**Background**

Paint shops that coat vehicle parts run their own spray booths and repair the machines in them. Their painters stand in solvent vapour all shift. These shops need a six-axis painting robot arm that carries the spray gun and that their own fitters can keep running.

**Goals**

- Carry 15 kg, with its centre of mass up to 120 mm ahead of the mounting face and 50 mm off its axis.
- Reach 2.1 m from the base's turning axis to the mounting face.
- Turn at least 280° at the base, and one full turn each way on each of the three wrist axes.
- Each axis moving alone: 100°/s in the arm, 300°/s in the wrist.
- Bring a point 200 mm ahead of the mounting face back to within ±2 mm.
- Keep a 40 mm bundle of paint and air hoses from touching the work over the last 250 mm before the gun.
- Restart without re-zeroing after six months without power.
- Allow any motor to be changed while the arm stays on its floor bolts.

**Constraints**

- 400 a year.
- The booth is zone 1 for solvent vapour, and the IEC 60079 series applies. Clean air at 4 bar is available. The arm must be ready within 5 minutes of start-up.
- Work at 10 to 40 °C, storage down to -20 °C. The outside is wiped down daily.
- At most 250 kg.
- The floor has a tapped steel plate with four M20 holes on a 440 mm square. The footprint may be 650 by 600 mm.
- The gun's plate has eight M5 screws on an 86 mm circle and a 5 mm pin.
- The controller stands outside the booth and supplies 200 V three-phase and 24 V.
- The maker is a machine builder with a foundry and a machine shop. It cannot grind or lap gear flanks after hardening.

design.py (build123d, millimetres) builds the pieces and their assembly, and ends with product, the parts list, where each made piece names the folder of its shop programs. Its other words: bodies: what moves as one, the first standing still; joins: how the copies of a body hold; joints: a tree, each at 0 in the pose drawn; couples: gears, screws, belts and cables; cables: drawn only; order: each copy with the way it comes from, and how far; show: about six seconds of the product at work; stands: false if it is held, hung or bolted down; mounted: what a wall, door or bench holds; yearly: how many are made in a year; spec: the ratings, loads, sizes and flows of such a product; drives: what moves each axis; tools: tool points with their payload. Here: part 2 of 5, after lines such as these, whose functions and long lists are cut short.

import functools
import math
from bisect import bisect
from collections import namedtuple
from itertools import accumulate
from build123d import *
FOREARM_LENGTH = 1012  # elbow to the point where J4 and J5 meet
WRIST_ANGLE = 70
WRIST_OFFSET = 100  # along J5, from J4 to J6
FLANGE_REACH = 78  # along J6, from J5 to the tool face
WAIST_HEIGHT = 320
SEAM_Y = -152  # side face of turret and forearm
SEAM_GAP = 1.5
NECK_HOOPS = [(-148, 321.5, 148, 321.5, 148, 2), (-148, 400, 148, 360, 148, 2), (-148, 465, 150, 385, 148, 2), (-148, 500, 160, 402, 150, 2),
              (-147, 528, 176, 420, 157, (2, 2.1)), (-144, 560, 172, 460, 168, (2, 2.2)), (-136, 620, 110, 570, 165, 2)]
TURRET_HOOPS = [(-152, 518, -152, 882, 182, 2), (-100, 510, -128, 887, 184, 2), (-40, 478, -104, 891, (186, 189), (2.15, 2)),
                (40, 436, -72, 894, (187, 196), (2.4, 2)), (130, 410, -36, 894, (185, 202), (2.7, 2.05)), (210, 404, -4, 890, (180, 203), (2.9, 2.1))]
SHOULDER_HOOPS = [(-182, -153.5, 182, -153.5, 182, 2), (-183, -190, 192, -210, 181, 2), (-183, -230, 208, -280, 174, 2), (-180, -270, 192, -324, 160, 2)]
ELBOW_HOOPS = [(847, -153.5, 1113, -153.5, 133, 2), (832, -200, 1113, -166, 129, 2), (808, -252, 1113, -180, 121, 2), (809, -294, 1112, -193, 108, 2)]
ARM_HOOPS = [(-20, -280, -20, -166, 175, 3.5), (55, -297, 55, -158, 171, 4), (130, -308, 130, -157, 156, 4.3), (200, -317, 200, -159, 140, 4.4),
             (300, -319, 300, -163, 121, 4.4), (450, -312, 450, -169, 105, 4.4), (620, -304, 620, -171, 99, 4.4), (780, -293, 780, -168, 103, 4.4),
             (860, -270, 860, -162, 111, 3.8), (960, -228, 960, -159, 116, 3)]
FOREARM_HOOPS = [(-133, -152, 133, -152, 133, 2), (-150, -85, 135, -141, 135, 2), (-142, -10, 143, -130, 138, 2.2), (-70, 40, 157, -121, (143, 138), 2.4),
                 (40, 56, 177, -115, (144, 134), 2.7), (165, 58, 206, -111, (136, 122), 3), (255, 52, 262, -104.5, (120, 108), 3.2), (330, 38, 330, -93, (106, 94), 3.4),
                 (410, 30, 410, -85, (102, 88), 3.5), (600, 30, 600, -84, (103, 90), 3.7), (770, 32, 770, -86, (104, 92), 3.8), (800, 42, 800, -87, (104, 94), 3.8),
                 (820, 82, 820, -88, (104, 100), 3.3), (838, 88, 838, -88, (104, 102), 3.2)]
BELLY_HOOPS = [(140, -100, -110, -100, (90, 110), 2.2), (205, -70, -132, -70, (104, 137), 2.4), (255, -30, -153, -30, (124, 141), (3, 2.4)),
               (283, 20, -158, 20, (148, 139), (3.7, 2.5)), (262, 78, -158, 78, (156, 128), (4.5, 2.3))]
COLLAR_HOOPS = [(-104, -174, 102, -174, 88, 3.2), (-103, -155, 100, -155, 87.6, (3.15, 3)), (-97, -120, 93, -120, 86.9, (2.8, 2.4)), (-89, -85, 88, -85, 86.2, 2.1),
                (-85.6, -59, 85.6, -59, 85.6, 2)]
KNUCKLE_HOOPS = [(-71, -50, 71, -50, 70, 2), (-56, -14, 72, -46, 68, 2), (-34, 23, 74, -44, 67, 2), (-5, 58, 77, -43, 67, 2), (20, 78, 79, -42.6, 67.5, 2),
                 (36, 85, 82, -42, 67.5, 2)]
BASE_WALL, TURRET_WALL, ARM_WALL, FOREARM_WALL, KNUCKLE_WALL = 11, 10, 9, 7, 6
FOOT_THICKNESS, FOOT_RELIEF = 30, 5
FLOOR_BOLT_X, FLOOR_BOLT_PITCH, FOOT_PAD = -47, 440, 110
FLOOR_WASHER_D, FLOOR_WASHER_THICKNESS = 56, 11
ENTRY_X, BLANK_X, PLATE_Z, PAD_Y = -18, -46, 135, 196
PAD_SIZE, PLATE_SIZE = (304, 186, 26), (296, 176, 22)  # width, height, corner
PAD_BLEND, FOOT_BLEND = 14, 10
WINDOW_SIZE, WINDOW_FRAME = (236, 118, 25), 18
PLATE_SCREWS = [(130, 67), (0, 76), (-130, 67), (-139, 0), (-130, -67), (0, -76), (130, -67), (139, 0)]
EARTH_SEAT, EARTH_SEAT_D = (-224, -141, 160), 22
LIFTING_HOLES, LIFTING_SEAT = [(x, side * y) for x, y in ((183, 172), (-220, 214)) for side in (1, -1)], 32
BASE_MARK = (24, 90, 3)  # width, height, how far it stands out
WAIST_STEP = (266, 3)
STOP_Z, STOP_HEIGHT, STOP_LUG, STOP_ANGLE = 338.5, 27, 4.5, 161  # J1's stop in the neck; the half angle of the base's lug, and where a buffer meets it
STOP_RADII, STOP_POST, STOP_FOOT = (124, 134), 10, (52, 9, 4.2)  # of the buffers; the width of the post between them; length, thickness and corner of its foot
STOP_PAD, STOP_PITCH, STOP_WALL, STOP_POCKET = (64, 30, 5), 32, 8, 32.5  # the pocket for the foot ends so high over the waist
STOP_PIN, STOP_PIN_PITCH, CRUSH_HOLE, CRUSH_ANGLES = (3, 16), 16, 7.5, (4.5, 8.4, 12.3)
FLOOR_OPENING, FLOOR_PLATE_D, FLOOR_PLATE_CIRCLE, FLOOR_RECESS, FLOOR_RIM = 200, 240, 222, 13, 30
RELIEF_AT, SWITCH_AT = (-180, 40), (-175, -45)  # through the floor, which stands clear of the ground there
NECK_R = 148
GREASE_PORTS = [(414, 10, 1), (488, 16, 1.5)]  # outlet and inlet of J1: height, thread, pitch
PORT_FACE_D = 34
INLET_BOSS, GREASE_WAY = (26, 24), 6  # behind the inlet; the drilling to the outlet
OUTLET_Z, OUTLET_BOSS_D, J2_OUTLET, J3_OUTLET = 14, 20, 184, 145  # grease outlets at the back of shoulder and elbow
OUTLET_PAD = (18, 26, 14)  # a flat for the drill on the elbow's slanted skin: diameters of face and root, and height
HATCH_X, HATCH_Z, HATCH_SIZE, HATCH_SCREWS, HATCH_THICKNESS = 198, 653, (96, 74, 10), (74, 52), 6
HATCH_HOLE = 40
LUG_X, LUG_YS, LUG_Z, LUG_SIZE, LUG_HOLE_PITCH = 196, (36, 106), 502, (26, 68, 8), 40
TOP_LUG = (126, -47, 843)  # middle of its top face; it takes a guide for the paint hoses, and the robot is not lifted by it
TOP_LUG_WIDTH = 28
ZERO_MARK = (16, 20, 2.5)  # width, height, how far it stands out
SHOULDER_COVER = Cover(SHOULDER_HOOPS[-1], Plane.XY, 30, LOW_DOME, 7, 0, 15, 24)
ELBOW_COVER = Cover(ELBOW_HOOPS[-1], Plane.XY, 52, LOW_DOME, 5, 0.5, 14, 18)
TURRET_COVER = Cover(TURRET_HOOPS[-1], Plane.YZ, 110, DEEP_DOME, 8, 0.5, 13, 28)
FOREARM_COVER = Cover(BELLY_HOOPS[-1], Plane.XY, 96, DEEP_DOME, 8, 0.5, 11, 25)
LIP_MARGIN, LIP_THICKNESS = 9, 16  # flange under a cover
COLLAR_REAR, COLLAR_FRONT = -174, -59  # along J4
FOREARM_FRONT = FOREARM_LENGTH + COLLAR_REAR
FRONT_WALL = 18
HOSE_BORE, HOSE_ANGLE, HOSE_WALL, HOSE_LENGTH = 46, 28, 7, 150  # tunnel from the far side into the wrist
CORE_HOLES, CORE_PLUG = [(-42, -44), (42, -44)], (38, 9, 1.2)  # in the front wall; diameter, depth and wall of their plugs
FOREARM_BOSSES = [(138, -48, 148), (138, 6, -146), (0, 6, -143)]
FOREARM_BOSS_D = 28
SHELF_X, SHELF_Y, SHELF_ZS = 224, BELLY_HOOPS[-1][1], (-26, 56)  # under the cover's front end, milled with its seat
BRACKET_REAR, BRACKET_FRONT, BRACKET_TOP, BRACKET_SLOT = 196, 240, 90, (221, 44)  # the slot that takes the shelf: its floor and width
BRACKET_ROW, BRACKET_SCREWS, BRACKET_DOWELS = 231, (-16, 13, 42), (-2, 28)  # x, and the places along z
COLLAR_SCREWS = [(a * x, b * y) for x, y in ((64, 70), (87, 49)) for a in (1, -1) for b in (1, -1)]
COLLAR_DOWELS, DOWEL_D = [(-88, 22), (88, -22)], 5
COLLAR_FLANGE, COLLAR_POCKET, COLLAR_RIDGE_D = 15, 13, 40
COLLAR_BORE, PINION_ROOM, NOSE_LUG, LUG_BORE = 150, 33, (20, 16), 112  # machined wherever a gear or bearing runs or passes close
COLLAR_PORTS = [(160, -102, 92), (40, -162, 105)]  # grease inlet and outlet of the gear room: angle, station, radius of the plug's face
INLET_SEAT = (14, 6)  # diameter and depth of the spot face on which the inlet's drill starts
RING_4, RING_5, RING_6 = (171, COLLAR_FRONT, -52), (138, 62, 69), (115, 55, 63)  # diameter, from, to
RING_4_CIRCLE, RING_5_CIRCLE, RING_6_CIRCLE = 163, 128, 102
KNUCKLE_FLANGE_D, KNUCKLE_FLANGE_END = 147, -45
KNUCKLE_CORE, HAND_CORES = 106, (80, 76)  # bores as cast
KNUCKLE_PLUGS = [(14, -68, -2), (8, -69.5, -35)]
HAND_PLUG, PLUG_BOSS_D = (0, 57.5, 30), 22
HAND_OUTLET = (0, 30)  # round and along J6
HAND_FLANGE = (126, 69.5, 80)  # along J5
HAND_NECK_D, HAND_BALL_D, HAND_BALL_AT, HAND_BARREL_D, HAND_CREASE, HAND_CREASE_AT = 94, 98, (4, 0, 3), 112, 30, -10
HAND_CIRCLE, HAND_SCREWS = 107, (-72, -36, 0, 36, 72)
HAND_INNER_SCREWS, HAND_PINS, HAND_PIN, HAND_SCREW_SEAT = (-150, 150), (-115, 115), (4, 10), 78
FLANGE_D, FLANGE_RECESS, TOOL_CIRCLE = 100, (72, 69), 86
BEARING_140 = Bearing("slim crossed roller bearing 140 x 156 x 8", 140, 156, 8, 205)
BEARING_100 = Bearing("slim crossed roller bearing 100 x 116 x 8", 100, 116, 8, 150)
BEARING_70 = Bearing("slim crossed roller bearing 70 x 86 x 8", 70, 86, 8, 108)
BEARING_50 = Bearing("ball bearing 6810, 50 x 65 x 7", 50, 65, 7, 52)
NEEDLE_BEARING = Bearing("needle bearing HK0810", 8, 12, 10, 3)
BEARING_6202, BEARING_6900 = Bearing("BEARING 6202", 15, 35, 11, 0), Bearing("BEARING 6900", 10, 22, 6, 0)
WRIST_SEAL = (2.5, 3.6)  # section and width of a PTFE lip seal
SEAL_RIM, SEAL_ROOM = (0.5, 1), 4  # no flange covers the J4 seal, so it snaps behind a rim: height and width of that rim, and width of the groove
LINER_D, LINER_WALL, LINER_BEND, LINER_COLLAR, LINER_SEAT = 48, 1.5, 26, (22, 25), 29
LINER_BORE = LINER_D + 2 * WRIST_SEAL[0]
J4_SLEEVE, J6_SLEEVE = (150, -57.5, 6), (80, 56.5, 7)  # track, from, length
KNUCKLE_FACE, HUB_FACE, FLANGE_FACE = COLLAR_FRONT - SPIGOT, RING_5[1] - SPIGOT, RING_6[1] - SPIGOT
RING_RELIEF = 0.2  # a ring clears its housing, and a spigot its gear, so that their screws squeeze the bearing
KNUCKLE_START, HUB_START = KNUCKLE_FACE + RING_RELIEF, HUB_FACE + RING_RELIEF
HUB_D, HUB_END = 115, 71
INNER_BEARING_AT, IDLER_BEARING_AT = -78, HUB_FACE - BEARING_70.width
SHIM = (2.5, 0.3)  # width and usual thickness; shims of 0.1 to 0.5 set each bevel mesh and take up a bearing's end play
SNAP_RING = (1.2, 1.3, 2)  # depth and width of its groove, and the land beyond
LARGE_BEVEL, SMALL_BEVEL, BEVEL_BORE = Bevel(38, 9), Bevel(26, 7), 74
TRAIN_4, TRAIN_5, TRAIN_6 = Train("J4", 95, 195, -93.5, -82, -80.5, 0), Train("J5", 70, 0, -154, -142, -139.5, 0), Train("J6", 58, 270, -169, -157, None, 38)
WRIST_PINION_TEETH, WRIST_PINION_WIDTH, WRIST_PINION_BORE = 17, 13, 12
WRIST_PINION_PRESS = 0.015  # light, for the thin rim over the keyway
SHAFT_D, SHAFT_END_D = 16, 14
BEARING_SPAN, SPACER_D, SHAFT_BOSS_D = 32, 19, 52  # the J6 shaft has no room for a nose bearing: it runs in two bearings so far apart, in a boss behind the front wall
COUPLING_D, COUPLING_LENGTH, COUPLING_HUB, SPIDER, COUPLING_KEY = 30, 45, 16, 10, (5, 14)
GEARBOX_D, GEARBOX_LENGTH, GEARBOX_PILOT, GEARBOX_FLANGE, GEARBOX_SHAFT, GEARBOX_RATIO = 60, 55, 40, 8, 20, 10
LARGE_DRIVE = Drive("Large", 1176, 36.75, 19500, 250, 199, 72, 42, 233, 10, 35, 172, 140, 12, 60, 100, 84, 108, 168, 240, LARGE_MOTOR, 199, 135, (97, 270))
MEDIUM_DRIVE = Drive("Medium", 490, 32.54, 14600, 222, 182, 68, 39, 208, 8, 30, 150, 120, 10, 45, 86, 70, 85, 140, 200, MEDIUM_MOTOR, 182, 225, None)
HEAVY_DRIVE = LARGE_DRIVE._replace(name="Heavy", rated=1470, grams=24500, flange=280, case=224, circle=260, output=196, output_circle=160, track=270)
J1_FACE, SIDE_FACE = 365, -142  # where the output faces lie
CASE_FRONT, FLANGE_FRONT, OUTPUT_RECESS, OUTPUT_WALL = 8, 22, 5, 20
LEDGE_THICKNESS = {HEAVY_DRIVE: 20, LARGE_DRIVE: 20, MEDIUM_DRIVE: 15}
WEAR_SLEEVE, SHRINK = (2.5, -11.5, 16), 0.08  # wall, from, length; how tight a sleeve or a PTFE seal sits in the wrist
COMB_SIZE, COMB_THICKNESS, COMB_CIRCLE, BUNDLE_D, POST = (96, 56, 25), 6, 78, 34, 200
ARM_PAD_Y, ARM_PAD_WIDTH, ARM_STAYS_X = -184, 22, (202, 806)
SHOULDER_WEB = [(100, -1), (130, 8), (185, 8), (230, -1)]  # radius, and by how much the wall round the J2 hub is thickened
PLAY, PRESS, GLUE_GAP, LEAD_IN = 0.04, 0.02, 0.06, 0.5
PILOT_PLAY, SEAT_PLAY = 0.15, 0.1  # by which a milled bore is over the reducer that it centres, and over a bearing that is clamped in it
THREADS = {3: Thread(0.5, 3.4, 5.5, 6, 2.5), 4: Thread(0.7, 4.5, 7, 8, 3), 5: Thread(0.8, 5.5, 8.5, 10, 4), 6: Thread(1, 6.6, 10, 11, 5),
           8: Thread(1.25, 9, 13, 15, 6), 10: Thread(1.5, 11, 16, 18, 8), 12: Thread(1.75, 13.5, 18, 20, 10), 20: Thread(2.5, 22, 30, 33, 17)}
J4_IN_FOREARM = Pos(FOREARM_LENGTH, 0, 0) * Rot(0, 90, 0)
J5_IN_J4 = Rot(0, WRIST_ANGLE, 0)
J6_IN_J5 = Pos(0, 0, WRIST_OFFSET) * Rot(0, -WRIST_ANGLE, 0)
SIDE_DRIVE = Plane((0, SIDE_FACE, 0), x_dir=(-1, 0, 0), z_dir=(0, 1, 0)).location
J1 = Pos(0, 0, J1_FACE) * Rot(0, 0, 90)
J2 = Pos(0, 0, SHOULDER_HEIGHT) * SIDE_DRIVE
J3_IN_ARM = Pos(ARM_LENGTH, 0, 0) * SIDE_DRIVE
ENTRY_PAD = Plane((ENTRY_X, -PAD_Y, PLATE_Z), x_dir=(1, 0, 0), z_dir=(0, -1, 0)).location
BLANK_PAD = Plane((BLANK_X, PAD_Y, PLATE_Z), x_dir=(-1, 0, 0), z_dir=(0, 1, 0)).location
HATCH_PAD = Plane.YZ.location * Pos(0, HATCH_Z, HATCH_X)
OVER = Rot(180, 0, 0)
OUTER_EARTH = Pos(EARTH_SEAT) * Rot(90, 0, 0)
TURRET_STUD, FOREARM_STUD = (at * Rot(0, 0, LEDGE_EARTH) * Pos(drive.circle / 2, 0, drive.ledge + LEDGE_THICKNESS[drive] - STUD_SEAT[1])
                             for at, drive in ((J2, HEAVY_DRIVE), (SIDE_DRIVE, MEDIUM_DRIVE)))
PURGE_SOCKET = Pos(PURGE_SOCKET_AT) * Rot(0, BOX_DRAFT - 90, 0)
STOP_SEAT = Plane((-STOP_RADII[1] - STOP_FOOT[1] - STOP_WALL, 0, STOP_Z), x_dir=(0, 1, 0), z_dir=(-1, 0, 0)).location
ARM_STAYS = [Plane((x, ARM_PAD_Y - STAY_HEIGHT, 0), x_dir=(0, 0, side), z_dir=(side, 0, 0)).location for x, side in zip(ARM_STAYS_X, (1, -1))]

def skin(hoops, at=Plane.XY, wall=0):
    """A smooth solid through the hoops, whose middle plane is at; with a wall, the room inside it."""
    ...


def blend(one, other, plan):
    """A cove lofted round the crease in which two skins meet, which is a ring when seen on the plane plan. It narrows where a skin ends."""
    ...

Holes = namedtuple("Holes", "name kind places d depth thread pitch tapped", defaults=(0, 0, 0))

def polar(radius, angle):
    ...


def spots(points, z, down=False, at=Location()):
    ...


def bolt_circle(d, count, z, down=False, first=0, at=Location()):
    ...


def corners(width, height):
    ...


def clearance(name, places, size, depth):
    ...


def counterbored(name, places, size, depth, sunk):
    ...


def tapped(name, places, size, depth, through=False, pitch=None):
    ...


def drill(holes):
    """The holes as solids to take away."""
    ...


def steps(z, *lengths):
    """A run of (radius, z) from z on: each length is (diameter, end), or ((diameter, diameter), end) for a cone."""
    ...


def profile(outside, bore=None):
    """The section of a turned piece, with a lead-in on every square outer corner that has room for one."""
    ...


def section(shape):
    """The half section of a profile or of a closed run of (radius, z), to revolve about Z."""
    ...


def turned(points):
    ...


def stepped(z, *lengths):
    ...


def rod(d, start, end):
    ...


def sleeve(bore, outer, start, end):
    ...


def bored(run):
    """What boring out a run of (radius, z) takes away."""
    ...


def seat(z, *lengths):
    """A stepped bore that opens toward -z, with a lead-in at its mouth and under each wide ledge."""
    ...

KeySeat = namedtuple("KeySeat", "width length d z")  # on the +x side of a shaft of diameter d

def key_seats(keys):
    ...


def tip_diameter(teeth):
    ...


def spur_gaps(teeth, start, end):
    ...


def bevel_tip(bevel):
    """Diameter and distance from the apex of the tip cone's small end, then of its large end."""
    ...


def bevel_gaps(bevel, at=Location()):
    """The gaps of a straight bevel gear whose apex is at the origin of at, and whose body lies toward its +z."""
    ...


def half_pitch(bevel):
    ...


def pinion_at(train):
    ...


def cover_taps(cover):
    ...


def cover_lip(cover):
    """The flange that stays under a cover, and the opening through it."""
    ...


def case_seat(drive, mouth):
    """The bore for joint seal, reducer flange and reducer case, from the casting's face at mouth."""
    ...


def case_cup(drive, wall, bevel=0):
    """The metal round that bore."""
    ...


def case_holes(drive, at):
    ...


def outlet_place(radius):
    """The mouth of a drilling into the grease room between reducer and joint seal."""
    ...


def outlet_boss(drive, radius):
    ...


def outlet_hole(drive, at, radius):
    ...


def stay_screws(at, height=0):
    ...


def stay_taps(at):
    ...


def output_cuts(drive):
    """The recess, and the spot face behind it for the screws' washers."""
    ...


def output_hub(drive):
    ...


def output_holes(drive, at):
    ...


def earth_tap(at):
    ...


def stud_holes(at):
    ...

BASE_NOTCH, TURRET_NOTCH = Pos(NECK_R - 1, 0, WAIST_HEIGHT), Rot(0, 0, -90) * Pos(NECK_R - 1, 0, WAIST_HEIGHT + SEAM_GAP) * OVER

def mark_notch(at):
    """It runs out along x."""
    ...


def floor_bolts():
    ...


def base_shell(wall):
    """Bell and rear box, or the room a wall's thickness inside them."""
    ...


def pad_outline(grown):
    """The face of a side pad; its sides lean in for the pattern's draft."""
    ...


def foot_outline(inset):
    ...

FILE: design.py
@functools.cache
def base_body():
    with BuildPart() as body:
        add(base_shell(0))
        for pad in (ENTRY_PAD, BLANK_PAD):
            loft([pad_outline(depth / 8).moved(pad * Pos(0, 0, -depth)) for depth in (-32, 144)])
            fillet([e for e in body.edges(Select.NEW) if e.center().Z > FOOT_THICKNESS], PAD_BLEND)
        add(rod(1000, 0, FOOT_THICKNESS))
        fillet(body.edges(Select.NEW).group_by(Axis.Z, tol_digits=1)[-1], FOOT_BLEND)
        Box(1000, 2 * PAD_Y, 1000, mode=Mode.INTERSECT)
        extrude(foot_outline(1.5), J1_FACE, dir=(0, 0, 1), mode=Mode.INTERSECT)
        extrude(foot_outline(0), FOOT_THICKNESS, taper=2)
        add(stepped(WAIST_HEIGHT - 1, (WAIST_STEP[0], WAIST_HEIGHT + WAIST_STEP[1]), ((LARGE_DRIVE.track + 3, LARGE_DRIVE.track + 1), J1_FACE + WEAR_SLEEVE[1])))
        add(output_hub(LARGE_DRIVE).moved(J1))
        with BuildSketch(Plane.XY.offset(WAIST_HEIGHT)):
            Polygon(*(polar(r, side * STOP_LUG) for r, side in ((110, -1), (WAIST_STEP[0] / 2, -1), (WAIST_STEP[0] / 2, 1), (110, 1))), align=None)
        extrude(amount=STOP_Z + STOP_HEIGHT / 2 - WAIST_HEIGHT, taper=1.1)
        with BuildSketch(Plane.XY.offset(WAIST_HEIGHT)):
            with Locations((NECK_R + BASE_MARK[2], 0)):
                RectangleRounded(10, BASE_MARK[0], 2, align=(Align.MAX, Align.CENTER))
        extrude(amount=-BASE_MARK[1], taper=-3)
    return body.part


@functools.cache
def base_room():
    with BuildPart() as room:
        add(base_shell(BASE_WALL))
        with BuildSketch(Plane.XY.offset(FOOT_RELIEF + BASE_WALL)):  # the wall keeps its thickness behind the pads' faces
            Rectangle(1000, 2 * (PAD_Y - WINDOW_FRAME))
        extrude(amount=WAIST_HEIGHT - 16 - FOOT_RELIEF - BASE_WALL, mode=Mode.INTERSECT)
        add(stepped(FOOT_RELIEF, ((FLOOR_PLATE_D + 60, FLOOR_PLATE_D + 10), FLOOR_RIM)), mode=Mode.SUBTRACT)
        add(rod(FLOOR_OPENING, FOOT_RELIEF, J1_FACE - OUTPUT_WALL - 2))
        for pad in (ENTRY_PAD, BLANK_PAD):
            with BuildSketch(Plane(pad).offset(-WINDOW_FRAME)):
                RectangleRounded(PAD_SIZE[0] - 2 * BASE_WALL, PAD_SIZE[1] - 2 * BASE_WALL, 20)
            extrude(amount=-110)
            with BuildSketch(Plane(pad).offset(1)):
                RectangleRounded(*WINDOW_SIZE)
            extrude(amount=-WINDOW_FRAME - 2)
        add(stepped(-19, ((EARTH_SEAT_D, 2 * EARTH_SEAT_D), 0)).moved(OUTER_EARTH), mode=Mode.SUBTRACT)
    return room.part


def base_holes():
    return [clearance("floor bolts", spots(floor_bolts(), FOOT_THICKNESS - 1), 20, FOOT_THICKNESS - 1), *output_holes(LARGE_DRIVE, J1),
            tapped("floor plate screws", bolt_circle(FLOOR_PLATE_CIRCLE, 8, FLOOR_RECESS, True), 6, 11.5),
            *(tapped("plate screws", spots(PLATE_SCREWS, 0, at=pad), 6, 11.5) for pad in (ENTRY_PAD, BLANK_PAD)),
            Holes("earth seat", "flat", [OUTER_EARTH * Pos(0, 0, 3)], EARTH_SEAT_D, 3), tapped("earth screw", [OUTER_EARTH], 6, 12),
            earth_tap(J1), tapped("clamp posts", bolt_circle(COMB_CIRCLE, 2, J1_FACE), 6, OUTPUT_WALL, through=True),
            tapped("lifting holes", spots(LIFTING_HOLES, FOOT_THICKNESS - 1), 12, FOOT_THICKNESS - 1, through=True), tapped("purge socket", [PURGE_SOCKET], 16, BASE_WALL + 1, True, 1.5),
            tapped("relief valve", spots([RELIEF_AT], FOOT_RELIEF, True), 20, BASE_WALL, True, 1.5),
            tapped("pressure switch", spots([SWITCH_AT], FOOT_RELIEF, True), 10, BASE_WALL, True, 1)]


def make_base():
    with BuildPart() as part:
        add(base_body())
        add(base_room(), mode=Mode.SUBTRACT)
        with BuildSketch():  # the base stands on its four corners
            with Locations((FLOOR_BOLT_X, 0)):
                Rectangle(800, FLOOR_BOLT_PITCH - FOOT_PAD)
                Rectangle(FLOOR_BOLT_PITCH - FOOT_PAD, 800)
        extrude(amount=FOOT_RELIEF, mode=Mode.SUBTRACT)
        add(rod(FLOOR_PLATE_D + 2, 0, FLOOR_RECESS), mode=Mode.SUBTRACT)
        add([rod(FLOOR_WASHER_D + 2, FOOT_THICKNESS - 1, FOOT_THICKNESS + 1).moved(Pos(x, y)) for x, y in floor_bolts()], mode=Mode.SUBTRACT)
        add([rod(LIFTING_SEAT, FOOT_THICKNESS - 1, FOOT_THICKNESS + 1).moved(Pos(x, y)) for x, y in LIFTING_HOLES], mode=Mode.SUBTRACT)
        add(mark_notch(BASE_NOTCH), mode=Mode.SUBTRACT)
        add([cut.moved(J1) for cut in output_cuts(LARGE_DRIVE)], mode=Mode.SUBTRACT)
        add(drill(base_holes()), mode=Mode.SUBTRACT)
    return part.part


# ---------------------------------------------------------------- turret
def port_place(height):
    return Pos(0, 1.5 - NECK_R, height) * Rot(90, 0, 0)


INLET_ELBOW = port_place(GREASE_PORTS[1][0]) * Pos(0, 0, -INLET_BOSS[1]) * Rot(0, 180, 0)


@functools.cache
def turret_body():
    drum, neck = skin(TURRET_HOOPS, Plane.YZ), skin(NECK_HOOPS, Plane.YZ)
    with BuildPart() as body:
        for solid in (drum, neck, blend(drum, neck, Plane.XY)):
            add(solid)
        with BuildSketch(Plane(HATCH_PAD)):
            RectangleRounded(HATCH_SIZE[0] + 4, HATCH_SIZE[1] + 4, HATCH_SIZE[2] + 2)
        extrude(amount=-40, taper=-6)
        with BuildSketch(Plane.YZ.offset(LUG_X)):
            with Locations(*[(y, LUG_Z) for y in LUG_YS]):
                RectangleRounded(*LUG_SIZE)
        extrude(amount=-70, taper=-4)
        with BuildSketch(Plane.XY.offset(TOP_LUG[2])):
            with Locations((TOP_LUG[0] - 20, TOP_LUG[1])):
                SlotCenterToCenter(40, TOP_LUG_WIDTH)
        extrude(amount=-70, taper=-4)
        with Locations((0, -NECK_R, WAIST_HEIGHT + SEAM_GAP + 1)):
            Box(ZERO_MARK[0], 2 * ZERO_MARK[2], ZERO_MARK[1], align=(Align.CENTER, Align.CENTER, Align.MIN))
        with BuildSketch(Plane(STOP_SEAT)):
            RectangleRounded(*STOP_PAD)
        extrude(amount=-9, taper=-6)
    return body.part


@functools.cache
def turret_room():
    lip, opening = cover_lip(TURRET_COVER)
    deck = LARGE_DRIVE.ledge + LEDGE_THICKNESS[LARGE_DRIVE]
    with BuildPart() as room:
        add(skin(TURRET_HOOPS, Plane.YZ, TURRET_WALL))
        add(skin(NECK_HOOPS, Plane.YZ, TURRET_WALL))
        add([lip, rod(2 * NECK_R + 4, -60, deck).moved(J1), rod(400, -60, 6).moved(J2)], mode=Mode.SUBTRACT)
        add(case_cup(HEAVY_DRIVE, 11).moved(J2), mode=Mode.SUBTRACT)
        add([outlet_boss(HEAVY_DRIVE, J2_OUTLET).moved(J2), rod(INLET_BOSS[0], -INLET_BOSS[1], 0).moved(port_place(GREASE_PORTS[1][0]))], mode=Mode.SUBTRACT)
        add(opening)
    return room.part


def turret_holes():
    (low, small, fine), (high, large, coarse) = GREASE_PORTS
    lugs = [(y, LUG_Z + way * LUG_HOLE_PITCH / 2) for y in LUG_YS for way in (1, -1)]
    way, way_start = (LARGE_DRIVE.flange + 1) / 2, J1_FACE
    return [*case_holes(LARGE_DRIVE, J1), *case_holes(HEAVY_DRIVE, J2), cover_taps(TURRET_COVER),
            Holes("port faces", "flat", [port_place(z) * Pos(0, 0, 3) for z in (low, high)], PORT_FACE_D, 3),
            Holes("way to the grease outlet", "blind", [Pos(0, -way, way_start) * OVER], GREASE_WAY, low + 1 - way_start),
            tapped("hatch screws", spots(corners(*HATCH_SCREWS), 0, at=HATCH_PAD), 6, 11), Holes("hatch", "flat", [HATCH_PAD], HATCH_HOLE, 36),
            tapped("lug holes", spots(lugs, LUG_X, at=Plane.YZ.location), 6, 11), tapped("hose guide hole", [Pos(TOP_LUG)], 8, 10),
            clearance("stop screws", stop_screws(0), 8, STOP_WALL), Holes("J1 grease outlet", "blind", [port_place(low)], small - fine, NECK_R - way + 2, small, fine, 10),
            tapped("J1 grease inlet", [port_place(high)], large, 11.5, pitch=coarse), tapped("grease elbow", [port_place(high) * Pos(0, 0, -14)], small, INLET_BOSS[1] - 14, True, fine),
            outlet_hole(HEAVY_DRIVE, J2, J2_OUTLET)]


def make_turret():
    with BuildPart() as part:
        add(turret_body())
        add(turret_room(), mode=Mode.SUBTRACT)
        add(bored(case_seat(LARGE_DRIVE, WAIST_HEIGHT + SEAM_GAP - J1_FACE)).moved(J1), mode=Mode.SUBTRACT)
        add(bored(case_seat(HEAVY_DRIVE, SEAM_Y - SIDE_FACE)).moved(J2), mode=Mode.SUBTRACT)
        extrude(stop_foot(20, SEAT_PLAY).moved(Pos(0, 0, WAIST_HEIGHT)), STOP_POCKET, dir=(0, 0, 1), mode=Mode.SUBTRACT)
        add([*drill(turret_holes()), *drill(stud_holes(TURRET_STUD)), mark_notch(TURRET_NOTCH)], mode=Mode.SUBTRACT)
    return part.part


def stop_screws(depth):
    return spots([(side * STOP_PITCH / 2, 0) for side in (1, -1)], -depth, at=STOP_SEAT)


def stop_foot(thickness, play=0):
    """The plan of the stop block's foot, or of the pocket in the neck that keys it."""
    with BuildSketch() as outline:
        with Locations((-STOP_RADII[1] - STOP_FOOT[1], 0)):
            Rectangle(thickness, STOP_FOOT[0] + play, align=(Align.MIN, Align.CENTER))
        fillet(outline.vertices().group_by(Axis.X)[0], STOP_FOOT[2])
    return outline.face()


def stop_pins(y):
    return [Pos(-sum(STOP_RADII) / 2, y, STOP_Z + side * STOP_PIN_PITCH / 2) * Rot(90, 0, 0) for side in (1, -1)]


def stop_block_holes():
    return [tapped("stop screws", stop_screws(STOP_WALL), 8, STOP_FOOT[1], through=True), Holes("spring pins", "through", stop_pins(-STOP_POST / 2), STOP_PIN[0], STOP_POST)]


def make_stop_block():
    """Its foot bears on the ends of its pocket, so that the screws take no shear."""
    with BuildPart() as part:
        extrude(stop_foot(STOP_FOOT[1]).moved(Pos(0, 0, STOP_Z)), STOP_HEIGHT / 2, both=True)
        with Locations((-sum(STOP_RADII) / 2, 0, STOP_Z)):
            Box(STOP_RADII[1] - STOP_RADII[0], STOP_POST, STOP_HEIGHT)
        add(drill(stop_block_holes()), mode=Mode.SUBTRACT)
    return part.part


def stop_buffer_outline():
    with BuildSketch() as outline:
        Circle(STOP_RADII[1])
        Circle(STOP_RADII[0], mode=Mode.SUBTRACT)
        Polygon(*(polar(r, STOP_ANGLE + STOP_LUG) for r in (100, NECK_R)), (-NECK_R, STOP_POST / 2), (-100, STOP_POST / 2), align=None, mode=Mode.INTERSECT)
    return outline.face()


def stop_buffer_holes():
    cells = bolt_circle(sum(STOP_RADII), tuple(180 - angle for angle in CRUSH_ANGLES), STOP_Z + STOP_HEIGHT / 2)
    return [Holes("crush cells", "through", cells, CRUSH_HOLE, STOP_HEIGHT), Holes("spring pins", "blind", stop_pins(STOP_POST / 2), STOP_PIN[0], 7)]


def make_stop_buffer():
    """A crush piece of ductile steel, renewed after an overrun. Its cells fold before the base's lug gives way,
    and stop the stretched arm and the motor's rotor from full speed before the harness is wrung."""
    with BuildPart() as part:
        extrude(stop_buffer_outline().moved(Pos(0, 0, STOP_Z)), STOP_HEIGHT / 2, both=True)
        add(drill(stop_buffer_holes()), mode=Mode.SUBTRACT)
    return part.part


# ---------------------------------------------------------------- lower arm: x runs from J2 to J3
ARM_ENDS = ((HEAVY_DRIVE, SIDE_DRIVE, SHOULDER_COVER), (MEDIUM_DRIVE, J3_IN_ARM, ELBOW_COVER))


@functools.cache
def lower_arm_body():
    beam, shoulder, elbow = skin(ARM_HOOPS), skin(SHOULDER_HOOPS), skin(ELBOW_HOOPS)
    with BuildPart() as body:
        for solid in (beam, shoulder, elbow, blend(beam, shoulder, Plane.YZ), blend(beam, elbow, Plane.YZ)):
            add(solid)
        for drive, at, _ in ARM_ENDS:
            add(output_hub(drive).moved(at))
    return body.part

@functools.cache
def lower_arm_room():
    with BuildPart() as room:
        for hoops in (ARM_HOOPS, SHOULDER_HOOPS, ELBOW_HOOPS):
            add(skin(hoops, wall=ARM_WALL))
        split(bisect_by=Plane.XZ.offset(OUTPUT_WALL + 2 - SIDE_FACE))
        web = [(r, -OUTPUT_WALL - 2 - rise) for r, rise in SHOULDER_WEB]
        add(turned([(web[0][0], 0), *web, (web[-1][0], 0)]).moved(SIDE_DRIVE), mode=Mode.SUBTRACT)
        with BuildSketch(Plane.XZ.offset(-ARM_PAD_Y)):
            for near, far in ([at.position for at in stay_screws(stay)] for stay in ARM_STAYS):
                with Locations(((near.X + far.X) / 2, near.Z)):
                    SlotCenterToCenter(abs(near.X - far.X), ARM_PAD_WIDTH)
        extrude(amount=-25, taper=-5, mode=Mode.SUBTRACT)
        for _, _, cover in ARM_ENDS:
            lip, opening = cover_lip(cover)
            add(lip, mode=Mode.SUBTRACT)
            add(opening)
    return room.part


def lower_arm_holes():
    return [*(holes for drive, at, cover in ARM_ENDS for holes in (*output_holes(drive, at), cover_taps(cover))), *map(stay_taps, ARM_STAYS), earth_tap(SIDE_DRIVE)]


def make_lower_arm():
    with BuildPart() as part:
        add(lower_arm_body())
        add(lower_arm_room(), mode=Mode.SUBTRACT)
        add([cut.moved(at) for drive, at, _ in ARM_ENDS for cut in output_cuts(drive)], mode=Mode.SUBTRACT)
        add(drill(lower_arm_holes()), mode=Mode.SUBTRACT)
    return part.part


# ---------------------------------------------------------------- forearm: x runs from J3 along J4
HOSE_WAY = Pos(FOREARM_FRONT - FRONT_WALL, 0, 0) * Rot(0, 0, -HOSE_ANGLE) * Rot(0, -90, 0)
FOREARM_FACE = J4_IN_FOREARM * Pos(0, 0, COLLAR_REAR) * OVER  # z runs into the front wall
TAIL_SEAL = (BEARING_50.bore, 58, 4)
TAIL_SEAT = seat(0, (BEARING_50.outer + GLUE_GAP, BEARING_50.width), (61, BEARING_50.width + 1), (TAIL_SEAL[1], BEARING_50.width + 1 + TAIL_SEAL[2]), (52, FRONT_WALL))
PLUG_SEAT, PLUG_PLACES = seat(0, (CORE_PLUG[0] + GLUE_GAP, FRONT_WALL + 0.5)), spots(CORE_HOLES, COLLAR_REAR, True, J4_IN_FOREARM)


def shaft_bearings(train):
    """The station of each ball bearing's rear face, the rearmost first."""
    return [COLLAR_REAR - BEARING_6202.width - back for back in ((0,) if train.nose else (BEARING_SPAN, 0))]


def shaft_seat(train):
    depth = COLLAR_REAR - shaft_bearings(train)[0]
    return seat(0, (BEARING_6202.outer + GLUE_GAP, depth), (COUPLING_D + 1, depth + FRONT_WALL - BEARING_6202.width + 0.5))


def shaft_seat_place(train):
    return J4_IN_FOREARM * Pos(*pinion_at(train), COLLAR_REAR) * OVER


def hose_tunnel(d):
    """Its slanted end lies in the front wall all round."""
    return stepped(-d / 2 * math.tan(math.radians(HOSE_ANGLE)) - 1, (d, HOSE_LENGTH)).moved(HOSE_WAY)


def boss_place(x, y, z):
    return Pos(x, y, z) * (OVER if z < 0 else Location())


@functools.cache
def forearm_body():
    tube, belly = skin(FOREARM_HOOPS), skin(BELLY_HOOPS)
    with BuildPart() as body:
        for solid in (tube, belly, blend(tube, belly, Plane.XZ)):
            add(solid)
        add([stepped(-20, ((FOREARM_BOSS_D + 14, FOREARM_BOSS_D), 0)).moved(boss_place(*boss)) for boss in FOREARM_BOSSES])
        face, root, height = OUTLET_PAD
        add(stepped(-height, ((root, face), 0)).moved(SIDE_DRIVE * outlet_place(J3_OUTLET) * Rot(0, 0, 90)))
    return body.part


@functools.cache
def forearm_room():
    lip, opening = cover_lip(FOREARM_COVER)
    with BuildPart() as room:
        add(skin(FOREARM_HOOPS, wall=FOREARM_WALL))
        add(skin(BELLY_HOOPS, wall=FOREARM_WALL))
        split(bisect_by=Plane.YZ.offset(FOREARM_FRONT - FRONT_WALL), keep=Keep.BOTTOM)
        add([lip, case_cup(MEDIUM_DRIVE, 13, 10).moved(SIDE_DRIVE), rod(320, -20, 6).moved(SIDE_DRIVE), hose_tunnel(HOSE_BORE + 2 * HOSE_WALL)], mode=Mode.SUBTRACT)
        add([outlet_boss(MEDIUM_DRIVE, J3_OUTLET).moved(SIDE_DRIVE), rod(SHAFT_BOSS_D, 0, FRONT_WALL + BEARING_SPAN).moved(shaft_seat_place(TRAIN_6))], mode=Mode.SUBTRACT)
        add(opening)
        with Locations((SHELF_X, SHELF_Y - LIP_THICKNESS, SHELF_ZS[0])):
            Box(25, LIP_THICKNESS + 2, SHELF_ZS[1] - SHELF_ZS[0], align=Align.MIN, mode=Mode.SUBTRACT)
    return room.part


def bracket_row(zs, y):
    return [Pos(BRACKET_ROW, y, z) * Rot(-90, 0, 0) for z in zs]


def forearm_holes():
    return [*case_holes(MEDIUM_DRIVE, SIDE_DRIVE), cover_taps(FOREARM_COVER), tapped("bracket screws", bracket_row(BRACKET_SCREWS, SHELF_Y), 6, LIP_THICKNESS, through=True),
            Holes("bracket dowels", "reamed", bracket_row(BRACKET_DOWELS, SHELF_Y), DOWEL_D - PRESS, 9), outlet_hole(MEDIUM_DRIVE, SIDE_DRIVE, J3_OUTLET),
            tapped("collar screws", spots(COLLAR_SCREWS, COLLAR_REAR, at=J4_IN_FOREARM), 6, 12),
            Holes("dowels", "reamed", spots(COLLAR_DOWELS, COLLAR_REAR, at=J4_IN_FOREARM), DOWEL_D + PRESS, 9),
            *(tapped("equipment boss", [boss_place(*boss)], 6, 8) for boss in FOREARM_BOSSES)]


def make_forearm():
    with BuildPart() as part:
        add(forearm_body())
        add(forearm_room(), mode=Mode.SUBTRACT)
        add([hose_tunnel(HOSE_BORE), *(bored(PLUG_SEAT).moved(at) for at in PLUG_PLACES)], mode=Mode.SUBTRACT)
        add(bored(case_seat(MEDIUM_DRIVE, SEAM_Y - SIDE_FACE)).moved(SIDE_DRIVE), mode=Mode.SUBTRACT)
        add(bored(TAIL_SEAT).moved(FOREARM_FACE), mode=Mode.SUBTRACT)
        add([bored(shaft_seat(train)).moved(shaft_seat_place(train)) for train in (TRAIN_4, TRAIN_5, TRAIN_6)], mode=Mode.SUBTRACT)
        add(drill([*forearm_holes(), *stud_holes(FOREARM_STUD)]), mode=Mode.SUBTRACT)
    return part.part


# ---------------------------------------------------------------- wrist housings: z runs along J4 (collar, knuckle) or J5 (hand)
def ring_screws(ring, z):
    d, count, first = {RING_4: (RING_4_CIRCLE, 12, 0), RING_5: (RING_5_CIRCLE, 12, 15), RING_6: (RING_6_CIRCLE, 6, 30)}[ring]
    return bolt_circle(d, count, z, first=first)


def ring_taps(ring, at=Location()):
    return tapped("ring screws", [at * place for place in ring_screws(ring, ring[1])], 3, 7)


def knuckle_screws(z):
    return bolt_circle(128, 10, z, True, 18)


COLLAR_SEAT = seat(0, (BEARING_140.outer + SEAT_PLAY, BEARING_140.width))
KNUCKLE_SEAT = seat(0, (BEARING_100.outer + SEAT_PLAY, BEARING_100.width), (111, 14))
KNUCKLE_BORE = seat(0, (111, 14 - RING_RELIEF))
KNUCKLE_SPIGOT = steps(KNUCKLE_START, ((BEARING_140.bore - 1, BEARING_140.bore - PLAY), KNUCKLE_START + LEAD_IN), (BEARING_140.bore - PLAY, COLLAR_FRONT),
                       (J4_SLEEVE[0] - 2 * WEAR_SLEEVE[0], sum(J4_SLEEVE[1:])), (KNUCKLE_FLANGE_D, KNUCKLE_FLANGE_END))
HAND_SEAT = seat(0, (BEARING_70.outer + SEAT_PLAY, BEARING_70.width), (81, 15))
HAND_RECESS = seat(0, (HUB_D + SEAT_PLAY, HUB_END - HAND_FLANGE[1]))


@functools.cache
def collar_body():
    with BuildPart() as ridge:  # over the J4 pinion
        add(stepped(COLLAR_REAR + 4, ((COLLAR_RIDGE_D + 4, COLLAR_RIDGE_D), COLLAR_FRONT - 2)).moved(Pos(*pinion_at(TRAIN_4))))
        fillet(ridge.edges().sort_by(Axis.Z)[-1], 7)
    with BuildPart() as body:
        add(skin(COLLAR_HOOPS, Plane.XZ))
        add(ridge.part)
        with BuildSketch(Plane.XY.offset(COLLAR_REAR + COLLAR_FLANGE + 2)):
            for x, y in COLLAR_SCREWS:
                with Locations(Pos(x, y) * Rot(0, 0, math.degrees(math.atan2(y, x))) * Pos(12, 0)):
                    SlotCenterToCenter(24, COLLAR_POCKET)
        extrude(amount=COLLAR_FRONT - COLLAR_REAR, taper=-1.1, mode=Mode.SUBTRACT)
    return body.part


def collar_room():
    with BuildPart() as room:
        add(rod(COLLAR_BORE, COLLAR_REAR - 1, COLLAR_FRONT + 1))
        with BuildSketch(Plane.XY.offset(TRAIN_5.nose)):
            with Locations(Pos(pinion_at(TRAIN_5)) * Pos(NOSE_LUG[0] / 2, 0)):
                SlotCenterToCenter(NOSE_LUG[0], NOSE_LUG[0])
        extrude(amount=NOSE_LUG[1], mode=Mode.SUBTRACT)
        add([rod(PINION_ROOM, COLLAR_REAR - 1, train.nose).moved(Pos(*pinion_at(train))) for train in (TRAIN_4, TRAIN_5)])
    return room.part


def nose_place(train):
    return Pos(*pinion_at(train), train.nose)


def collar_holes():
    return [clearance("collar screws", spots(COLLAR_SCREWS, COLLAR_REAR, True), 6, COLLAR_FLANGE + 2),
            Holes("screw seats", "flat", spots(COLLAR_SCREWS, COLLAR_REAR + COLLAR_FLANGE + 2), 12, 2),
            Holes("dowels", "reamed", spots(COLLAR_DOWELS, COLLAR_REAR, True), DOWEL_D - PRESS, 9),
            *(Holes("needle bearing", "reamed", [nose_place(train) * OVER], NEEDLE_BEARING.outer - PRESS, NEEDLE_BEARING.width + 1) for train in (TRAIN_4, TRAIN_5))]


def collar_ports(out=0):
    return [on_mantle(2 * (radius + out), angle, z) for angle, z, radius in COLLAR_PORTS]


def collar_port_holes():
    ports = [Holes("grease port", "blind", [at], 9, radius + 7 - COLLAR_BORE / 2, 10, 1, 16) for at, (_, _, radius) in zip(collar_ports(5), COLLAR_PORTS)]
    return [Holes("seat of the grease inlet", "flat", [collar_ports()[0] * Pos(0, 0, INLET_SEAT[1])], *INLET_SEAT), *ports]


def make_collar():
    with BuildPart() as part:
        add(collar_body())
        add(collar_room(), mode=Mode.SUBTRACT)
        add(rod(LUG_BORE, COLLAR_REAR, COLLAR_FRONT), mode=Mode.SUBTRACT)
        add(bored(COLLAR_SEAT).moved(Pos(0, 0, COLLAR_FRONT) * OVER), mode=Mode.SUBTRACT)
        add(drill([*collar_holes(), *collar_port_holes(), ring_taps(RING_4)]), mode=Mode.SUBTRACT)
    return part.part


def plug_place(point):
    return Pos(point) * Rot(90 if point[1] < 0 else -90, 0, 0)


@functools.cache
def knuckle_body():
    with BuildPart() as body:
        add(skin(KNUCKLE_HOOPS, Plane.XZ))
        add(bored([*KNUCKLE_SPIGOT, (KNUCKLE_FLANGE_D / 2 - 10, KNUCKLE_FLANGE_END + 5)]))
        x, y, z = KNUCKLE_PLUGS[0]
        add([stepped(-10, ((PLUG_BOSS_D + 4, PLUG_BOSS_D), 0)).moved(plug_place((x, side * y, z))) for side in (1, -1)])
        split(bisect_by=Plane(J5_IN_J4).offset(RING_5[1]), keep=Keep.BOTTOM)
    return body.part


@functools.cache
def knuckle_room():
    with BuildPart() as room:
        add(skin(KNUCKLE_HOOPS, Plane.XZ, KNUCKLE_WALL))
        add([rod(200, -70, -46), rod(200, 51, 80).moved(J5_IN_J4), Solid.make_box(50, 200, 200, Plane((57, -100, -100))).moved(Rot(0, WRIST_ANGLE / 2, 0) * Pos(10, 0))], mode=Mode.SUBTRACT)
        add([rod(KNUCKLE_CORE, KNUCKLE_START - 1, -30), rod(KNUCKLE_CORE, 30, RING_5[1] + 1).moved(J5_IN_J4)])
    return room.part


def knuckle_holes():
    return [tapped("gear screws", knuckle_screws(KNUCKLE_START), 4, 9.5), ring_taps(RING_5, J5_IN_J4),
            tapped("grease plugs", [plug_place(point) for point in KNUCKLE_PLUGS], 5, 11, through=True)]


def make_knuckle():
    with BuildPart() as part:
        add(knuckle_body())
        add(knuckle_room(), mode=Mode.SUBTRACT)
        add(bored(KNUCKLE_BORE).moved(Pos(0, 0, KNUCKLE_START)), mode=Mode.SUBTRACT)
        add(bored(KNUCKLE_SEAT).moved(J5_IN_J4 * Pos(0, 0, RING_5[1]) * OVER), mode=Mode.SUBTRACT)
        add(drill(knuckle_holes()), mode=Mode.SUBTRACT)
    return part.part


@functools.cache
def hand_body():
    with BuildPart() as barrel:
        add(rod(HAND_BARREL_D, -HAND_BARREL_D / 2, RING_6[1]))
        for draft in (2, -2):
            split(bisect_by=Plane(Pos(0, 0, HAND_CREASE_AT) * Rot(0, -HAND_CREASE, 0) * Rot(draft, 0, 0)))
        with Locations(HAND_BALL_AT):
            Sphere(HAND_BALL_D / 2, rotation=(0, 0, 180))
        add(stepped(-6, ((PLUG_BOSS_D + 2, PLUG_BOSS_D), 0)).moved(plug_place(HAND_PLUG)))
    with BuildPart() as body:
        add(barrel.part.moved(J6_IN_J5))
        add(stepped(HAND_FLANGE[1] - 1, (HAND_FLANGE[0], HAND_FLANGE[2] - 1), ((HAND_FLANGE[0], HAND_NECK_D), HAND_FLANGE[2] + 2), (HAND_NECK_D, WRIST_OFFSET)))
        split(bisect_by=Plane.XY.offset(HAND_FLANGE[1]))
    return body.part


def hand_room():
    with BuildPart() as room:
        with Locations((0, 0, WRIST_OFFSET)):
            Sphere(40.5)
        add([rod(HAND_CORES[0], HAND_FLANGE[1] - 12, WRIST_OFFSET), rod(HAND_CORES[1], 0, RING_6[1] + 1).moved(J6_IN_J5)])
    return room.part


HAND_OUTLET_PLACE = J6_IN_J5 * Rot(0, 0, HAND_OUTLET[0]) * Pos(HAND_BARREL_D / 2, 0, HAND_OUTLET[1]) * Rot(0, 90, 0)


def hand_screws(z):
    return bolt_circle(HAND_CIRCLE, HAND_SCREWS + HAND_INNER_SCREWS, z)


def hand_pins(down):
    return Holes("spring pins", "blind", bolt_circle(HAND_CIRCLE, HAND_PINS, HUB_END, down), HAND_PIN[0], HAND_PIN[1] / 2 + 0.5)


def hand_holes():
    """The two inner screws are reached through the bore of J6."""
    seats = [Holes("screw seats", "flat", bolt_circle(HAND_CIRCLE, angles, top), THREADS[4].counterbore, top - HAND_SCREW_SEAT)
             for angles, top in ((HAND_SCREWS, HAND_FLANGE[2] + 2), (HAND_INNER_SCREWS, WRIST_OFFSET))]
    return [clearance("hub screws", hand_screws(HAND_FLANGE[2] + 2), 4, HAND_FLANGE[2] + 2 - HUB_END), hand_pins(True), *seats, ring_taps(RING_6, J6_IN_J5),
            tapped("grease plugs", [J6_IN_J5 * plug_place(HAND_PLUG), HAND_OUTLET_PLACE], 5, 20, through=True)]


def make_hand():
    with BuildPart() as part:
        add(hand_body())
        add(hand_room(), mode=Mode.SUBTRACT)
        add(bored(HAND_RECESS).moved(Pos(0, 0, HAND_FLANGE[1])), mode=Mode.SUBTRACT)
        add(bored(HAND_SEAT).moved(J6_IN_J5 * Pos(0, 0, RING_6[1]) * OVER), mode=Mode.SUBTRACT)
        add(drill(hand_holes()), mode=Mode.SUBTRACT)
    return part.part


# ---------------------------------------------------------------- wrist gears and rings
Groove = namedtuple("Groove", "d start end")
RING_BORES = {RING_4: (J4_SLEEVE[0], 151), RING_5: (HUB_D, 111), RING_6: (J6_SLEEVE[0], 81)}  # what it seals on; bore of the lip on the bearing
RING_BEARINGS = {RING_4: BEARING_140, RING_5: BEARING_100, RING_6: BEARING_70}
J4_SEAL_FACE = RING_4[2] - SEAL_RIM[1]
J4_SEAL_GROOVE = Groove(J4_SLEEVE[0] + 2 * WRIST_SEAL[0], J4_SEAL_FACE - SEAL_ROOM, J4_SEAL_FACE)
J4_GEAR_NECK = Groove(137, TRAIN_4.end, -70)
J5_TUBE_NECK = Groove(98, TRAIN_5.end, -73)
J6_TUBE_NECK = Groove(60, TRAIN_6.end, INNER_BEARING_AT - 4)
IDLER_GROOVE = Groove(BEARING_70.bore - 2 * SNAP_RING[0], IDLER_BEARING_AT - SHIM[1] - SNAP_RING[1], IDLER_BEARING_AT - SHIM[1])
J5_TUBE_GROOVE, J6_TUBE_GROOVE = (Groove(size.bore - 2 * SNAP_RING[0], z + SHIM[1], z + SHIM[1] + SNAP_RING[1])
                                  for size, z in ((BEARING_100, KNUCKLE_FACE), (BEARING_70, INNER_BEARING_AT + BEARING_70.width)))


def neck(groove):
    return sleeve(groove.d, groove.d + 60, groove.start, groove.end)


def ring_seal(ring):
    track = RING_BORES[ring][0]
    return track, track + 2 * WRIST_SEAL[0], WRIST_SEAL[1]


def ring_profile(ring):
    (track, pocket, depth), lip, outer = ring_seal(ring), RING_BORES[ring][1], RING_BEARINGS[ring].outer - 1
    lips = [(lip, ring[1] + 2)] if lip < track else []
    floor, mouth = (J4_SEAL_GROOVE.start, pocket - 2 * SEAL_RIM[0]) if ring == RING_4 else (ring[2] - depth, pocket)
    return profile(steps(ring[1], ((outer, outer + 3), ring[1] + RING_RELIEF), (ring[0], ring[2])), steps(ring[1], *lips, (track + 1, floor), (mouth, ring[2])))


def ring_holes(ring):
    """Close holes, which centre the seal within 0.1."""
    through, counterbores = counterbored("ring screws", ring_screws(ring, ring[2]), 3, ring[2] - ring[1], 3)
    return [through._replace(d=3.2), counterbores]


def make_ring(ring):
    with BuildPart() as part:
        revolve(section(ring_profile(ring)))
        if ring == RING_4:
            add(rod(*J4_SEAL_GROOVE), mode=Mode.SUBTRACT)
        add(drill(ring_holes(ring)), mode=Mode.SUBTRACT)
    return part.part


def j4_gear_profile():
    inner = KNUCKLE_FACE - BEARING_100.width
    return profile(steps(TRAIN_4.start, (tip_diameter(TRAIN_4.teeth), COLLAR_FRONT - BEARING_140.width), (BEARING_140.bore + PRESS, KNUCKLE_FACE)),
                   steps(TRAIN_4.start, (111, inner), (BEARING_100.outer + PLAY / 2, KNUCKLE_FACE)))


def j4_gear_holes():
    return [clearance("knuckle screws", knuckle_screws(TRAIN_4.start), 4, KNUCKLE_FACE - TRAIN_4.start)]


def make_j4_gear():
    with BuildPart() as part:
        revolve(section(j4_gear_profile()))
        add(neck(J4_GEAR_NECK), mode=Mode.SUBTRACT)
        add(drill(j4_gear_holes()), mode=Mode.SUBTRACT)
        add(spur_gaps(TRAIN_4.teeth, TRAIN_4.start - 1, TRAIN_4.end + 1), mode=Mode.SUBTRACT)
    return part.part


def j5_tube_profile():
    small, front, large, back = bevel_tip(LARGE_BEVEL)
    shoulder, inner = KNUCKLE_FACE - BEARING_100.width, INNER_BEARING_AT + BEARING_70.width
    return profile(steps(TRAIN_5.start, (tip_diameter(TRAIN_5.teeth), TRAIN_5.end), (106, shoulder - SHIM[1]), (BEARING_100.bore + PRESS, J5_TUBE_GROOVE.end + SNAP_RING[2]), (large, -back),
                         ((large, small), -front)),
                   steps(TRAIN_5.start, (88, INNER_BEARING_AT - 1), (BEARING_70.outer + PLAY, inner), (81, inner + 4), (BEVEL_BORE, -front)))


def make_j5_tube():
    with BuildPart() as part:
        revolve(section(j5_tube_profile()))
        add([neck(J5_TUBE_NECK), neck(J5_TUBE_GROOVE)], mode=Mode.SUBTRACT)
        add(bevel_gaps(LARGE_BEVEL, OVER), mode=Mode.SUBTRACT)
        add(spur_gaps(TRAIN_5.teeth, TRAIN_5.start - 1, TRAIN_5.end + 1), mode=Mode.SUBTRACT)
    return part.part


def j6_tube_profile():
    small, front, large, back = bevel_tip(SMALL_BEVEL)
    tail = COLLAR_REAR - 14
    return profile(steps(tail, (BEARING_50.bore - PRESS, COLLAR_REAR + 1), (55, TRAIN_6.start), (tip_diameter(TRAIN_6.teeth), TRAIN_6.end), (75, INNER_BEARING_AT - SHIM[1]),
                         (BEARING_70.bore + PRESS, J6_TUBE_GROOVE.end + SNAP_RING[2]), (large, -back), ((large, small), -front)),
                   steps(tail, (HOSE_BORE + 1, -102), (HOSE_BORE, -LINER_SEAT), (LINER_BORE, -front)))


def make_j6_tube():
    with BuildPart() as part:
        revolve(section(j6_tube_profile()))
        add([neck(J6_TUBE_NECK), neck(J6_TUBE_GROOVE)], mode=Mode.SUBTRACT)
        add(bevel_gaps(SMALL_BEVEL, OVER), mode=Mode.SUBTRACT)
        add(spur_gaps(TRAIN_6.teeth, TRAIN_6.start - 1, TRAIN_6.end + 1), mode=Mode.SUBTRACT)
    return part.part


def hub_screws(z):
    return bolt_circle(93, 10, z, first=18)


def j5_bevel_profile():
    small, front, large, back = bevel_tip(LARGE_BEVEL)
    shoulder, inner = RING_5[1] - BEARING_100.width, HUB_FACE - BEARING_70.width
    return profile(steps(front, ((small, large), back), (large, shoulder - 5), (106, shoulder), (BEARING_100.bore + PRESS, HUB_FACE)),
                   steps(front, (BEVEL_BORE, inner - 5.5), (81, inner), (BEARING_70.outer + PLAY / 2, HUB_FACE)))


def j5_bevel_holes():
    return [tapped("hub screws", hub_screws(HUB_FACE), 3, 5.5)]


def make_j5_bevel():
    with BuildPart() as part:
        revolve(section(j5_bevel_profile()))
        add(drill(j5_bevel_holes()), mode=Mode.SUBTRACT)
        add(bevel_gaps(LARGE_BEVEL, half_pitch(LARGE_BEVEL)), mode=Mode.SUBTRACT)
    return part.part


def hub_profile():
    return profile(steps(HUB_START, (BEARING_100.bore - PLAY, RING_5[1]), (106, RING_5[1] + 2.5), (HUB_D - PLAY, HUB_END)), steps(HUB_START, (81, HUB_END)))


def hub_holes():
    return [*counterbored("bevel screws", hub_screws(HUB_END), 3, HUB_END - HUB_START, 3.5), tapped("hand screws", hand_screws(HUB_END), 4, 6.1), hand_pins(False)._replace(depth=7)]


def make_hub():
    with BuildPart() as part:
        revolve(section(hub_profile()))
        add(drill(hub_holes()), mode=Mode.SUBTRACT)
    return part.part


def idler_profile():
    small, front, large, back = bevel_tip(SMALL_BEVEL)
    return profile(steps(front, ((small, large), back), (large, IDLER_GROOVE.start - 3), (BEARING_70.bore + PRESS, HUB_FACE), (75, HUB_FACE + 3), (large, WRIST_OFFSET - back),
                         ((large, small), WRIST_OFFSET - front)),
                   steps(front, (LINER_BORE, LINER_SEAT), (HOSE_BORE, WRIST_OFFSET - LINER_SEAT), (LINER_BORE, WRIST_OFFSET - front)))


IDLER_APEXES = (half_pitch(SMALL_BEVEL), Pos(0, 0, WRIST_OFFSET) * OVER * half_pitch(SMALL_BEVEL))


def make_idler():
    with BuildPart() as part:
        revolve(section(idler_profile()))
        add(neck(IDLER_GROOVE), mode=Mode.SUBTRACT)
        for apex in IDLER_APEXES:
            add(bevel_gaps(SMALL_BEVEL, apex), mode=Mode.SUBTRACT)
    return part.part


def flange_screws(z):
    return bolt_circle(59, 8, z, first=22.5)


def j6_bevel_profile():
    small, front, large, back = bevel_tip(SMALL_BEVEL)
    shoulder = RING_6[1] - BEARING_70.width
    return profile(steps(front, ((small, large), back), (large, shoulder - 4), (75, shoulder - SHIM[1]), (BEARING_70.bore + PRESS, FLANGE_FACE)),
                   steps(front, (LINER_BORE, LINER_SEAT), (HOSE_BORE, FLANGE_FACE)))


def j6_bevel_holes():
    return [tapped("flange screws", flange_screws(FLANGE_FACE), 4, 9.5)]


def make_j6_bevel():
    with BuildPart() as part:
        revolve(section(j6_bevel_profile()))
        add(drill(j6_bevel_holes()), mode=Mode.SUBTRACT)
        add(bevel_gaps(SMALL_BEVEL), mode=Mode.SUBTRACT)
    return part.part


def tool_flange_profile():
    return profile(steps(FLANGE_FACE, (BEARING_70.bore - PLAY, RING_6[1] + SHIM[1]), (J6_SLEEVE[0] - 2 * WEAR_SLEEVE[0], sum(J6_SLEEVE[1:])), (FLANGE_D, FLANGE_REACH)),
                   steps(FLANGE_FACE, (HOSE_BORE, FLANGE_RECESS[1]), (FLANGE_RECESS[0], FLANGE_REACH)))


def tool_flange_holes():
    return [*counterbored("bevel screws", flange_screws(FLANGE_RECESS[1]), 4, FLANGE_RECESS[1] - FLANGE_FACE, 4.5), tapped("tool holes", bolt_circle(TOOL_CIRCLE, 8, FLANGE_REACH), 5, 10),
            Holes("tool pin", "reamed", bolt_circle(TOOL_CIRCLE, 1, FLANGE_REACH, first=22.5), DOWEL_D, 8)]  # 5 H7, which clocks the gun


def make_tool_flange():
    with BuildPart() as part:
        revolve(section(tool_flange_profile()))
        add(drill(tool_flange_holes()), mode=Mode.SUBTRACT)
    return part.part


LINER_LEGS = (OVER, J5_IN_J4)

def make_liner():
    """An elbow between two gears' bores. Its legs lie on two axes, so it cannot turn; each carries a seal that runs in its gear, and shuts the grease off from the hoses."""
    leg = LINER_SEAT - 0.2
    with BuildPart() as part:
        with BuildLine(Plane.XZ):
            FilletPolyline((0, -leg), (0, 0), polar(leg, 90 - WRIST_ANGLE), radius=LINER_BEND)
        with BuildSketch(Plane.XY.offset(-leg)):
            Circle(LINER_D / 2)
            Circle(LINER_D / 2 - LINER_WALL, mode=Mode.SUBTRACT)
        sweep()
        chamfer([edge for end in part.faces().filter_by(GeomType.PLANE) for edge in end.edges()], 0.4)
        add([sleeve(LINER_D - LINER_WALL, LINER_BORE - 0.4, *LINER_COLLAR).moved(at) for at in LINER_LEGS])
    return part.part


def make_shim(bearing):
    with BuildPart() as part:
        with BuildSketch():
            Circle(bearing.bore / 2 + SHIM[0])
            Circle(bearing.bore / 2 + SEAT_PLAY, mode=Mode.SUBTRACT)
        extrude(amount=SHIM[1])
    return part.part


# ---------------------------------------------------------------- shafts to the wrist
def pinion_start(train):
    return (train.start + train.end - WRIST_PINION_WIDTH) / 2


def gearbox_face(train):
    """Along the forearm."""
    return BRACKET_REAR + train.ahead + GEARBOX_LENGTH - GEARBOX_FLANGE


def coupling_middle(train):
    return gearbox_face(train) + GEARBOX_SHAFT - COUPLING_HUB + COUPLING_LENGTH / 2 - FOREARM_LENGTH


def shaft_rear(train):
    return coupling_middle(train) + COUPLING_LENGTH / 2 - COUPLING_HUB


def drive_shaft_profile(train):
    pinion, bearing = pinion_start(train), shaft_bearings(train)[0]
    relief = [((BEARING_6202.bore + PRESS / 2, BEARING_6202.bore - 0.2), COLLAR_REAR + 2), (BEARING_6202.bore - 0.2, pinion)] if train != TRAIN_6 else []
    nose = [(NEEDLE_BEARING.bore - PLAY, train.nose + NEEDLE_BEARING.width)] if train.nose else []
    return profile(steps(shaft_rear(train) - 1, (SHAFT_END_D - PLAY, shaft_rear(train) + COUPLING_HUB), (SHAFT_D, bearing), (BEARING_6202.bore + PRESS / 2, COLLAR_REAR + 1 if relief else pinion),
                         *relief, (WRIST_PINION_BORE + WRIST_PINION_PRESS, pinion + WRIST_PINION_WIDTH), *nose))


def drive_shaft_keys(train):
    return [KeySeat(*COUPLING_KEY, SHAFT_END_D, shaft_rear(train) + COUPLING_HUB / 2), KeySeat(4, 10, WRIST_PINION_BORE, pinion_start(train) + WRIST_PINION_WIDTH / 2)]


def make_drive_shaft(train):
    with BuildPart() as part:
        revolve(section(drive_shaft_profile(train)))
        add(key_seats(drive_shaft_keys(train)), mode=Mode.SUBTRACT)
    return part.part


def bearing_spacer_profile():
    length = BEARING_SPAN - BEARING_6202.width
    return profile(steps(0, (SPACER_D, length)), steps(0, (BEARING_6202.bore + SEAT_PLAY, length)))


def make_bearing_spacer():
    with BuildPart() as part:
        revolve(section(bearing_spacer_profile()))
    return part.part


Pinion = namedtuple("Pinion", "teeth width bore key")
